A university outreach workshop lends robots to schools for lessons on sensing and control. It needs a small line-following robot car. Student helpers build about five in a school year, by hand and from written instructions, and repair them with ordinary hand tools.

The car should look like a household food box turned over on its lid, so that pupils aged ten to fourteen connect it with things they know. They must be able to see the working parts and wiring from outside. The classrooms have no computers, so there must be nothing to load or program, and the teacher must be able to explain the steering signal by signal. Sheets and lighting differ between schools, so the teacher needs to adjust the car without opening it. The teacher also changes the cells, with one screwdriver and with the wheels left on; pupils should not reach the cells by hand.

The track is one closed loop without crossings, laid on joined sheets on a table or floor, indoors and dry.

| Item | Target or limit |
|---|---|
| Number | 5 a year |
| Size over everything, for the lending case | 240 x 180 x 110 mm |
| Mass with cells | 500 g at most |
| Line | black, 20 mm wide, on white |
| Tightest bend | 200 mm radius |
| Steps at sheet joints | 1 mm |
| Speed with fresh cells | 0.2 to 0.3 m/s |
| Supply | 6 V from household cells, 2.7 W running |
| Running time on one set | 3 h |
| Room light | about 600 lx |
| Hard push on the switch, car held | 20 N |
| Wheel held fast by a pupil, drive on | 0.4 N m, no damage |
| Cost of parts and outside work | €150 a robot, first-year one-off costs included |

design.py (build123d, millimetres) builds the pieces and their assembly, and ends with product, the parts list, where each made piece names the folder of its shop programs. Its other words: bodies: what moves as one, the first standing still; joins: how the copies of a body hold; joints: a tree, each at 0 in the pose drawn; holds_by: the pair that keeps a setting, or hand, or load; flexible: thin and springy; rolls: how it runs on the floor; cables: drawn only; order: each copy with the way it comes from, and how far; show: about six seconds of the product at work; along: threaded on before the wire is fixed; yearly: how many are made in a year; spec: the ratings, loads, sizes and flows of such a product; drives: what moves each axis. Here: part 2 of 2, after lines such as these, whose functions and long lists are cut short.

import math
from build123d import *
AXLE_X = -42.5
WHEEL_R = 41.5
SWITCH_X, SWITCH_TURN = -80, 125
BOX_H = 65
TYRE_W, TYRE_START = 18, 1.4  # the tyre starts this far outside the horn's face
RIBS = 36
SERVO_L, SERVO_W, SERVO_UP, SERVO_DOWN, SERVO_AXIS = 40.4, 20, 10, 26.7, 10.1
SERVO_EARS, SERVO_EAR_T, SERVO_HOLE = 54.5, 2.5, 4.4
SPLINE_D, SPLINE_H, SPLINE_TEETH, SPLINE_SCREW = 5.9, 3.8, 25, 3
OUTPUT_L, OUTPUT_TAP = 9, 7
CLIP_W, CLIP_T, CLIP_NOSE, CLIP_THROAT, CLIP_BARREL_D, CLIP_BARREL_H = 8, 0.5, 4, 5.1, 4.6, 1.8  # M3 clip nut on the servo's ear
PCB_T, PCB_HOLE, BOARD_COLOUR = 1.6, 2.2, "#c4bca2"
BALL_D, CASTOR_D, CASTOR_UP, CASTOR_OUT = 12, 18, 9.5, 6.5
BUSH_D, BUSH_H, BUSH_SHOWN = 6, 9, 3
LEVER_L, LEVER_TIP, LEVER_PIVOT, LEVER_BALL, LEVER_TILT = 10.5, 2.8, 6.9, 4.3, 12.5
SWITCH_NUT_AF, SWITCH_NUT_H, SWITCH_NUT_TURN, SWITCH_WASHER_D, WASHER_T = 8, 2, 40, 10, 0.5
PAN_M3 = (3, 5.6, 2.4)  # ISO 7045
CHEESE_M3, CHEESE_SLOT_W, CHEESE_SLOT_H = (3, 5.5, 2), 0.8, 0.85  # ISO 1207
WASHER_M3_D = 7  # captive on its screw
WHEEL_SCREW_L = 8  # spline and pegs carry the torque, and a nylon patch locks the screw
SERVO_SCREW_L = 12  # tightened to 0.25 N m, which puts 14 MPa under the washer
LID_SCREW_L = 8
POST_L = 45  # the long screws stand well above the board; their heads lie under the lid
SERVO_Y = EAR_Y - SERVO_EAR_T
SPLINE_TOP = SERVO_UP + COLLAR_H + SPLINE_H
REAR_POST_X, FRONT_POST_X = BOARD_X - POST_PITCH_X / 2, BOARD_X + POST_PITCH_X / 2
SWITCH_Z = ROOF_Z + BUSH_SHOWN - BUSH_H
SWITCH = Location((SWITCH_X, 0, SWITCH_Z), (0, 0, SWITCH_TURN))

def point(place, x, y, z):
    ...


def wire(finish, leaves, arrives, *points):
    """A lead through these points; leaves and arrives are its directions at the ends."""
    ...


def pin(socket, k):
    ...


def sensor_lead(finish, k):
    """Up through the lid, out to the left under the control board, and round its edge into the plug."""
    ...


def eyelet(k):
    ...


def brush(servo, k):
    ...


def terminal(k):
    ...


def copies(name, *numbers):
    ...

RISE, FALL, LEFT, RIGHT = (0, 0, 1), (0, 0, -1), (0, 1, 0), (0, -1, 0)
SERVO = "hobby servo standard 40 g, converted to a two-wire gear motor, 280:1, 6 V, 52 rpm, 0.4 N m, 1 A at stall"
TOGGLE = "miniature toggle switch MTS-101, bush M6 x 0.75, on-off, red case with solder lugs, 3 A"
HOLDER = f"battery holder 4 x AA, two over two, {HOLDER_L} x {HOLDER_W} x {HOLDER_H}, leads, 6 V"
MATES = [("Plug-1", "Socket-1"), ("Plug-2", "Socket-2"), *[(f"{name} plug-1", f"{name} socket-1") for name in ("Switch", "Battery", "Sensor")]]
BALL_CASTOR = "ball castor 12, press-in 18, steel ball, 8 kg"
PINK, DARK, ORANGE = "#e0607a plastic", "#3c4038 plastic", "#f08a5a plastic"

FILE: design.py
WHEELS = ("right wheel", "left wheel")
OVER_LEVER = list(point(Location((0, 0, 0), (0, 0, SWITCH_TURN)), -12 * math.tan(math.radians(LEVER_TILT)), 0, 12))
LEVER_AXIS = [round(v, 4) for v in SWITCH.y_axis.direction]

product = {
    "name": "Line-following robot",
    "yearly": 5,  # built by hand from instructions, a few in a school year
    "pieces": {
        "Shell": {"folder": "shell", "material": "PETG", "finish": "#a0a5ac frosted clear"},
        "Lid": {"folder": "lid", "material": "PETG", "finish": "#1468e6 plastic"},
        "Wheel disc": {"folder": "wheel_disc", "material": "PA12", "finish": "#d5d8da plastic"},
        "Servo wedge": {"folder": "servo_wedge", "material": "PA12", "finish": "black plastic"},
        "Castor bracket": {"folder": "castor_bracket", "material": "PA12", "finish": "black plastic"},
        "Sensor hood": {"folder": "sensor_hood", "material": "PA12", "finish": "black plastic"},
        "Battery cradle": {"folder": "battery_cradle", "material": "PA12", "finish": "#b98d62 plastic"},
        "Control board": {"folder": "control_board", "material": "FR4", "finish": f"{BOARD_COLOUR} plastic"},
        "Sensor board": {"folder": "sensor_board", "material": "FR4", "finish": f"{BOARD_COLOUR} plastic"},
        "Tyre": {"bought": f"rubber toy track, endless, {RIBS} ribs inside and out, {TYRE_W} wide", "material": "rubber NR", "finish": "black rubber", "grams": 19},
        "Servo case": {"bought": SERVO, "material": "pa6, glass-filled", "finish": "black plastic", "grams": 38},
        "Servo output": {"bought": SERVO, "material": "brass", "finish": "brass", "grams": 1.2, "threads": [{"male": False, "d": SPLINE_SCREW, "pitch": 0.5, "from": [0, 0, SPLINE_TOP], "to": [0, 0, SPLINE_TOP - OUTPUT_TAP]}]},
        "Servo horn": {"bought": "round servo horn 21 mm, 25 teeth, six 2 mm holes", "material": "pom", "finish": "white plastic", "grams": 1},
        "Servo screw": {"bought": f"slotted cheese head screw M3x{SERVO_SCREW_L} with captive washer {WASHER_M3_D} x {WASHER_T}", "material": "zinc steel", "finish": "zinc steel", "grams": 1, "threads": [{"male": True, "d": CHEESE_M3[0], "pitch": 0.5, "from": [0, 0, 0], "to": [0, 0, WASHER_T - SERVO_SCREW_L]}]},
        "Servo nut": {"bought": f"U clip nut M3, self-locking, {CLIP_W} wide, for a {SERVO_EAR_T} mm panel", "material": "spring steel", "finish": "zinc steel", "grams": 0.7, "threads": [{"male": False, "d": CHEESE_M3[0], "pitch": 0.5, "from": [0, 0, 0], "to": [0, 0, -CLIP_T - CLIP_BARREL_H]}]},
        "Lid screw": {"bought": f"thread-forming screw for plastics 3x{LID_SCREW_L}, washer head {WASHER_M3_D}, cross recess", "material": "zinc steel", "finish": "zinc steel", "grams": 0.8, "threads": [{"male": True, "d": PAN_M3[0], "pitch": -1.1, "from": [0, 0, 0], "to": [0, 0, -LID_SCREW_L]}]},
        "Wheel screw": {"bought": f"pan head screw ISO 7045 M3x{WHEEL_SCREW_L} with nylon locking patch DIN 267-28", "material": "steel", "finish": "blackened steel", "grams": 0.75, "threads": [{"male": True, "d": PAN_M3[0], "pitch": 0.5, "from": [0, 0, 0], "to": [0, 0, -WHEEL_SCREW_L]}]},
        "Switch bush": {"bought": TOGGLE, "material": "brass", "finish": "nickel plated", "grams": 1.6, "threads": [{"male": True, "d": BUSH_D, "pitch": 0.75, "from": [0, 0, 0.5], "to": [0, 0, BUSH_H]}]},
        "Switch case": {"bought": TOGGLE, "material": "thermoset plastic", "finish": "#b4233c plastic", "grams": 1.3},
        "Switch lever": {"bought": TOGGLE, "material": "brass", "finish": "chrome", "grams": 0.9},
        "Switch nut": {"bought": "thin panel nut M6x0.75, hexagon 8, 2 thick, brass", "material": "brass", "finish": "nickel", "grams": 0.52, "threads": [{"male": False, "d": BUSH_D, "pitch": 0.75, "from": [0, 0, 0], "to": [0, 0, SWITCH_NUT_H]}]},
        "Switch washer": {"bought": "toothed lock washer 6.2 x 10 x 0.5", "material": "spring steel", "finish": "zinc steel", "grams": 0.2},  # drawn without its teeth
        "Battery holder": {"bought": HOLDER, "material": "pp", "finish": "black plastic", "grams": 10},
        "Holder contacts": {"bought": HOLDER, "material": "spring steel, nickel plated", "finish": "nickel", "grams": 3, "flexible": True},
        "Cell": {"bought": "CELL AA", "finish": "#45423f paint", "grams": 23},
        "Castor housing": {"bought": BALL_CASTOR, "material": "zinc steel", "finish": "zinc steel", "grams": 15.8},
        "Castor ball": {"bought": BALL_CASTOR, "material": "bearing steel", "finish": "chrome", "grams": 7.1},
        "Floor lamp": {"bought": "LED 5 mm, red, clear lens, 5000 mcd, 2 V 20 mA", "material": "epoxy", "finish": "clear", "grams": 0.3},
        "Photoresistor": {"bought": "photoresistor GL5516, 5 mm light sensor", "material": "ceramic", "finish": "#c8703c plastic", "grams": 0.2},
        "Trimmer": {"bought": "trimmer ACP CA14 upright, 10k, 0.25 W, set with a screwdriver", "material": "pa66", "finish": "#c9c6bc plastic", "grams": 1.4},
        "Long screw": {"bought": f"ISO4017 M2x{POST_L}"},
        "Lock nut": {"bought": "ISO10511 M2"},
        "Board nut": {"bought": "ISO4032 M2"},
        "Socket": {"bought": "JST PH socket B2B-PH-K, 2 poles, 2 A", "material": "pa66, tinned brass pins", "finish": "white plastic", "grams": 0.15},
        "Plug": {"bought": "JST PH plug PHR-2, 2 poles, 2 A", "material": "pa66", "finish": "white plastic", "grams": 0.1},
        "Switch socket": {"bought": "JST PH socket B3B-PH-K, 3 poles, 2 A", "material": "pa66, tinned brass pins", "finish": "white plastic", "grams": 0.2},
        "Switch plug": {"bought": "JST PH plug PHR-3, 3 poles, the middle one empty, 2 A", "material": "pa66", "finish": "white plastic", "grams": 0.15},
        "Battery socket": {"bought": "JST XH socket B2B-XH-A, 2 poles, 3 A", "material": "pa66, tinned brass pins", "finish": "white plastic", "grams": 0.25},
        "Battery plug": {"bought": "JST XH plug XHP-2, 2 poles, 3 A", "material": "pa66", "finish": "white plastic", "grams": 0.2},
        "Sensor socket": {"bought": "JST PH socket B4B-PH-K, 4 poles, 2 A", "material": "pa66, tinned brass pins", "finish": "white plastic", "grams": 0.25},
        "Sensor plug": {"bought": "JST PH plug PHR-4, 4 poles, 2 A", "material": "pa66", "finish": "white plastic", "grams": 0.2},
    },
    "bodies": {
        "frame": ["Shell-1"],
        **{wheel: [f"{name}-{n}" for name in ("Servo output", "Servo horn", "Wheel disc", "Tyre", "Wheel screw")] for n, wheel in enumerate(WHEELS, 1)},
        "lever": ["Switch lever-1"],
        "ball": ["Castor ball-1"],
    },
    "joins": [
        ["Lid-1", "Shell-1", "snap"],  # ramped both ways: with its four screws out, it comes off for a change of cells
        ["Battery holder-1", "Battery cradle-1", "snap"],
        *[[c, "Battery holder-1", "snap"] for c in copies("Cell", 1, 2, 3, 4)],
        *[[f"Servo nut-{2 * n - k}", f"Servo case-{n}", "clamp"] for n in (1, 2) for k in (1, 0)],  # the clip's bend lies against the ear's side, so it cannot turn
        ["Castor housing-1", "Castor bracket-1", "snap"],
        *[[f"Tyre-{n}", f"Wheel disc-{n}", "press"] for n in (1, 2)],  # stretched over the rim, with the disc's teeth between its ribs
        *[[c, "Sensor board-1", "solder"] for c in copies("Floor lamp", 1, 2) + copies("Photoresistor", 1, 2)],
        *[[c, "Control board-1", "solder"] for c in [*(socket for _, socket in MATES), "Trimmer-1"]],
        *[[*pair, "press"] for pair in MATES],  # held by the plug's friction lock, and pulled by hand
    ],
    "joints": [
        *[{"name": wheel, "type": "hinge", "on": "frame", "moves": wheel, "at": [AXLE_X, side * (SERVO_Y + SERVO_UP), WHEEL_R], "axis": [0, 1, 0]} for side, wheel in zip((-1, 1), WHEELS)],
        {"name": "switch", "type": "hinge", "on": "frame", "moves": "lever", "at": [SWITCH_X, 0, SWITCH_Z + LEVER_PIVOT], "axis": LEVER_AXIS, "range": [0, 2 * LEVER_TILT], "holds_by": ["Switch lever-1", "Switch bush-1"]},
        {"name": "castor", "type": "hinge", "on": "frame", "moves": "ball", "at": [REAR_POST_X, 0, BALL_D / 2], "axis": [0, 1, 0]},  # the ball rolls every way
    ],
    "drives": [{"joint": wheel, "by": [f"Servo case-{n}", f"Servo output-{n}"], "rated": 0.13, "peak": 0.4, "speed": 315, "brake": False} for n, wheel in enumerate(WHEELS, 1)],
    "rolls": {"along": [1, 0, 0], "wheels": [["right wheel", "Tyre-1"], ["left wheel", "Tyre-2"], ["castor", "Castor ball-1"]]},
    # Motor rail: 6 V from four AA cells, 0.45 A running. A stalled motor draws 1 A at 6 V, 0.8 A from the cells; with both stalled they give about 1.4 A.
    # Sensor rail: 3 V at 35 mA from regulator U2, for lamps, receivers and threshold. It holds until the motor rail falls to 3.2 V.
    # Battery: red and black lead to J1, then the 1 A resettable fuse F1. Toggle: two leads to J2; it lies in the plus line behind the fuse, and cuts everything.
    # Right motor: comparator U1A, transistor Q1 (4 A) and fuse F2, two leads to J3. Left motor: U1B, Q2 and F3, two leads to J4, crossed so that both wheels run forward.
    # F2 and F3 are resettable: they hold 0.35 A (the rated torque takes 0.33 A) and trip by 0.7 A, so a blocked motor is cut off.
    # No brakes, no encoders. The motor and switch leads let the lid drop 80 mm; the pack then lifts out of its cradle on its own leads, and a finger reaches the plugs.
    # Sensor board: 3 V, ground and the two receivers' signals, four leads to J5 and on to the comparators' inputs.
    "cables": [
        wire(PINK, FALL, FALL, brush(0, 1), (-37, -20, 25.5), (-28, -20, 31), (-23, -20, 44), (-13, -20, 51), (1, -20, 52.5), (14, -20, 48), (23, -20, 49), (32, -17.5, 55), (42, -15, 59), pin("right motor", 0)),
        wire(DARK, FALL, FALL, brush(0, 0), (-40, -23, 25.5), (-32, -25, 27), (-17, -25, 39), (2, -25, 42), (18, -23, 43), (29, -15, 52), (42, -12.5, 59), pin("right motor", 1)),
        wire(PINK, FALL, FALL, brush(1, 0), (-37.5, 19, 25.5), (-28, 17, 30), (-18, 14, 47), (0, 16, 64), (17, 14, 58), (30, 12.5, 55), (42, 12.5, 59), pin("left motor", 0)),
        wire(DARK, FALL, FALL, brush(1, 1), (-39, 22, 25), (-30, 23, 27), (-16, 25, 41), (3, 33, 54), (20, 26, 53), (32, 17, 55), (42, 14.5, 59), pin("left motor", 1)),
        wire(PINK, (0, -1, -1), FALL, terminal(0), (-79, -12, 63), (-81, -21, 64.5), (-73, -26, 66), (-64, -18, 65), (-55, -10, 63), (-33, -11, 57), (-19, -19, 56), (6, -20, 57.5), (30, -11, 58), (42, -7, 59), pin("switch", 0)),
        wire(ORANGE, (1, 0, -1), FALL, terminal(1), (-71, 1, 63), (-50, 3, 63.5), (-22, 13, 67), (-2, 20, 75), (11, 16, 80), (17, 5, 81.5), (27, -4, 81), (40, -6, 75), (47, -3, 63), pin("switch", 2)),
        wire("red plastic", LEFT, FALL, eyelet(0), (-65, 36, 46), (-64, 36, 31), (-56, 33, 23.5), (-42, 29, 22), (-10, 21, 22), (10, 15, 24.5), (27, 7, 38), (34, 3.5, 56), (42, 3.3, 61), pin("battery", 0)),
        wire("black plastic", LEFT, FALL, eyelet(1), (-80, 36, 46), (-78, 38, 31), (-70, 38, 24), (-58, 36, 22), (-42, 32, 22), (-10, 25, 22), (15, 19, 25), (28, 10, 39), (34, 6, 56), (42, 5.8, 61), pin("battery", 1)),
        *[sensor_lead(finish, k) for k, finish in enumerate(("yellow plastic", "red plastic", "black plastic", "green plastic"))],
    ],
    "order": [
        {"put": ["Shell-1"]},
        {"group": "switch", "steps": [
            {"put": ["Switch bush-1", "Switch case-1", "Switch lever-1"]},
            {"put": ["Switch nut-1"], "path": [[0, 0, 7.5], OVER_LEVER]},
            {"put": ["Switch washer-1"], "path": [[0, 0, 5.5], OVER_LEVER]}]},
        {"put": ["@switch"], "path": [[0, 0, -5], [-v for v in OVER_LEVER], [0, 0, -BOX_H]]},
        {"put": ["Switch nut-2"], "path": [[0, 0, 3.2], OVER_LEVER]},
        *[step for n, side in ((1, -1), (2, 1)) for step in (
            {"group": f"drive {n}", "steps": [
                {"put": [f"Servo case-{n}", f"Servo output-{n}"]},
                {"put": [f"Servo nut-{2 * n - 1}"], "from": [side, 0, 0], "travel": 12},
                {"put": [f"Servo nut-{2 * n}"], "from": [-side, 0, 0], "travel": 12},
                {"put": [f"Servo wedge-{n}"], "from": [0, side, 0], "travel": 20}]},
            {"put": [f"@drive {n}"], "path": [[0, -15 * side, 0], [0, 0, -65]]},
            {"put": copies("Servo screw", 2 * n - 1, 2 * n), "from": [0, side, 0], "travel": 20})],
        {"group": "floor", "steps": [
            {"put": ["Lid-1"]},
            {"put": ["Battery cradle-1"], "from": RISE, "travel": 10},
            {"put": copies("Lid screw", 5, 6), "from": FALL, "travel": 15},
            {"group": "castor", "steps": [
                {"put": ["Castor bracket-1"]},
                {"put": ["Castor housing-1", "Castor ball-1"], "from": FALL, "travel": 15}]},
            {"put": ["@castor"], "from": FALL, "travel": 20},
            {"group": "eyes", "steps": [
                {"put": ["Sensor board-1"]},
                {"put": copies("Floor lamp", 1, 2) + copies("Photoresistor", 1, 2), "from": FALL, "travel": 10},
                {"put": copies("Sensor hood", 1, 2), "from": FALL, "travel": 12}]},
            {"put": ["@eyes"], "from": FALL, "travel": 20},  # its plug goes ahead through the lid's slot
            {"put": copies("Long screw", 1, 2, 3, 4), "from": FALL, "travel": 60},
            {"put": copies("Board nut", 1, 2, 3, 4), "from": RISE, "travel": 42},  # each is locked with a drop of varnish
            {"put": copies("Board nut", 5, 6, 7, 8), "from": RISE, "travel": 20},  # set level; the lock nuts clamp the board on them
            {"group": "control", "steps": [
                {"put": ["Control board-1"]},
                {"put": [*(socket for _, socket in MATES), "Trimmer-1"], "from": RISE, "travel": 10}]},
            {"put": ["@control"], "from": RISE, "travel": 30},
            {"put": copies("Lock nut", 1, 2, 3, 4), "from": RISE, "travel": 20},
            {"group": "pack", "steps": [
                {"put": ["Battery holder-1", "Holder contacts-1"]},
                {"put": copies("Cell", 1, 4), "from": RISE, "travel": 20},
                {"put": copies("Cell", 2, 3), "from": FALL, "travel": 20}]},
            {"put": ["@pack"], "from": RISE, "travel": 35},
            {"put": [plug for plug, _ in MATES], "from": RISE, "travel": 15}]},  # with the shell lying beside the lid, within the leads' slack
        {"put": ["@floor"], "from": FALL, "travel": 50},
        {"put": copies("Lid screw", 1, 2, 3, 4), "from": FALL, "travel": 25},
        *[step for n, side in ((1, -1), (2, 1)) for step in (
            {"put": [f"Servo horn-{n}"], "from": [0, side, 0], "travel": 10},
            {"group": f"wheel {n}", "steps": [
                {"put": [f"Wheel disc-{n}"]},
                {"put": [f"Tyre-{n}"], "from": [0, side, 0], "travel": 12}]},
            {"put": [f"@wheel {n}"], "from": [0, side, 0], "travel": 15},
            {"put": [f"Wheel screw-{n}"], "from": [0, side, 0], "travel": 30})],
    ],
    "show": [
        {"move": {"switch": 2 * LEVER_TILT}, "seconds": 0.7},
        {"light": True, "seconds": 0.2},
        {"move": {"roll": 800}, "seconds": 4, "steady": True},
        {"move": {"switch": 0}, "seconds": 0.7},
        {"light": False, "seconds": 0.4},
    ],
    "spec": {
        "size": [207, 157, 99],
        "grams": 390,
        "volts": 6, "watts": 2.7, "run_hours": 3,
        "loads": [{"joint": "switch", "newtons": 20}, *[{"joint": wheel, "newton_metres": 0.4} for wheel in WHEELS]],
    },
}
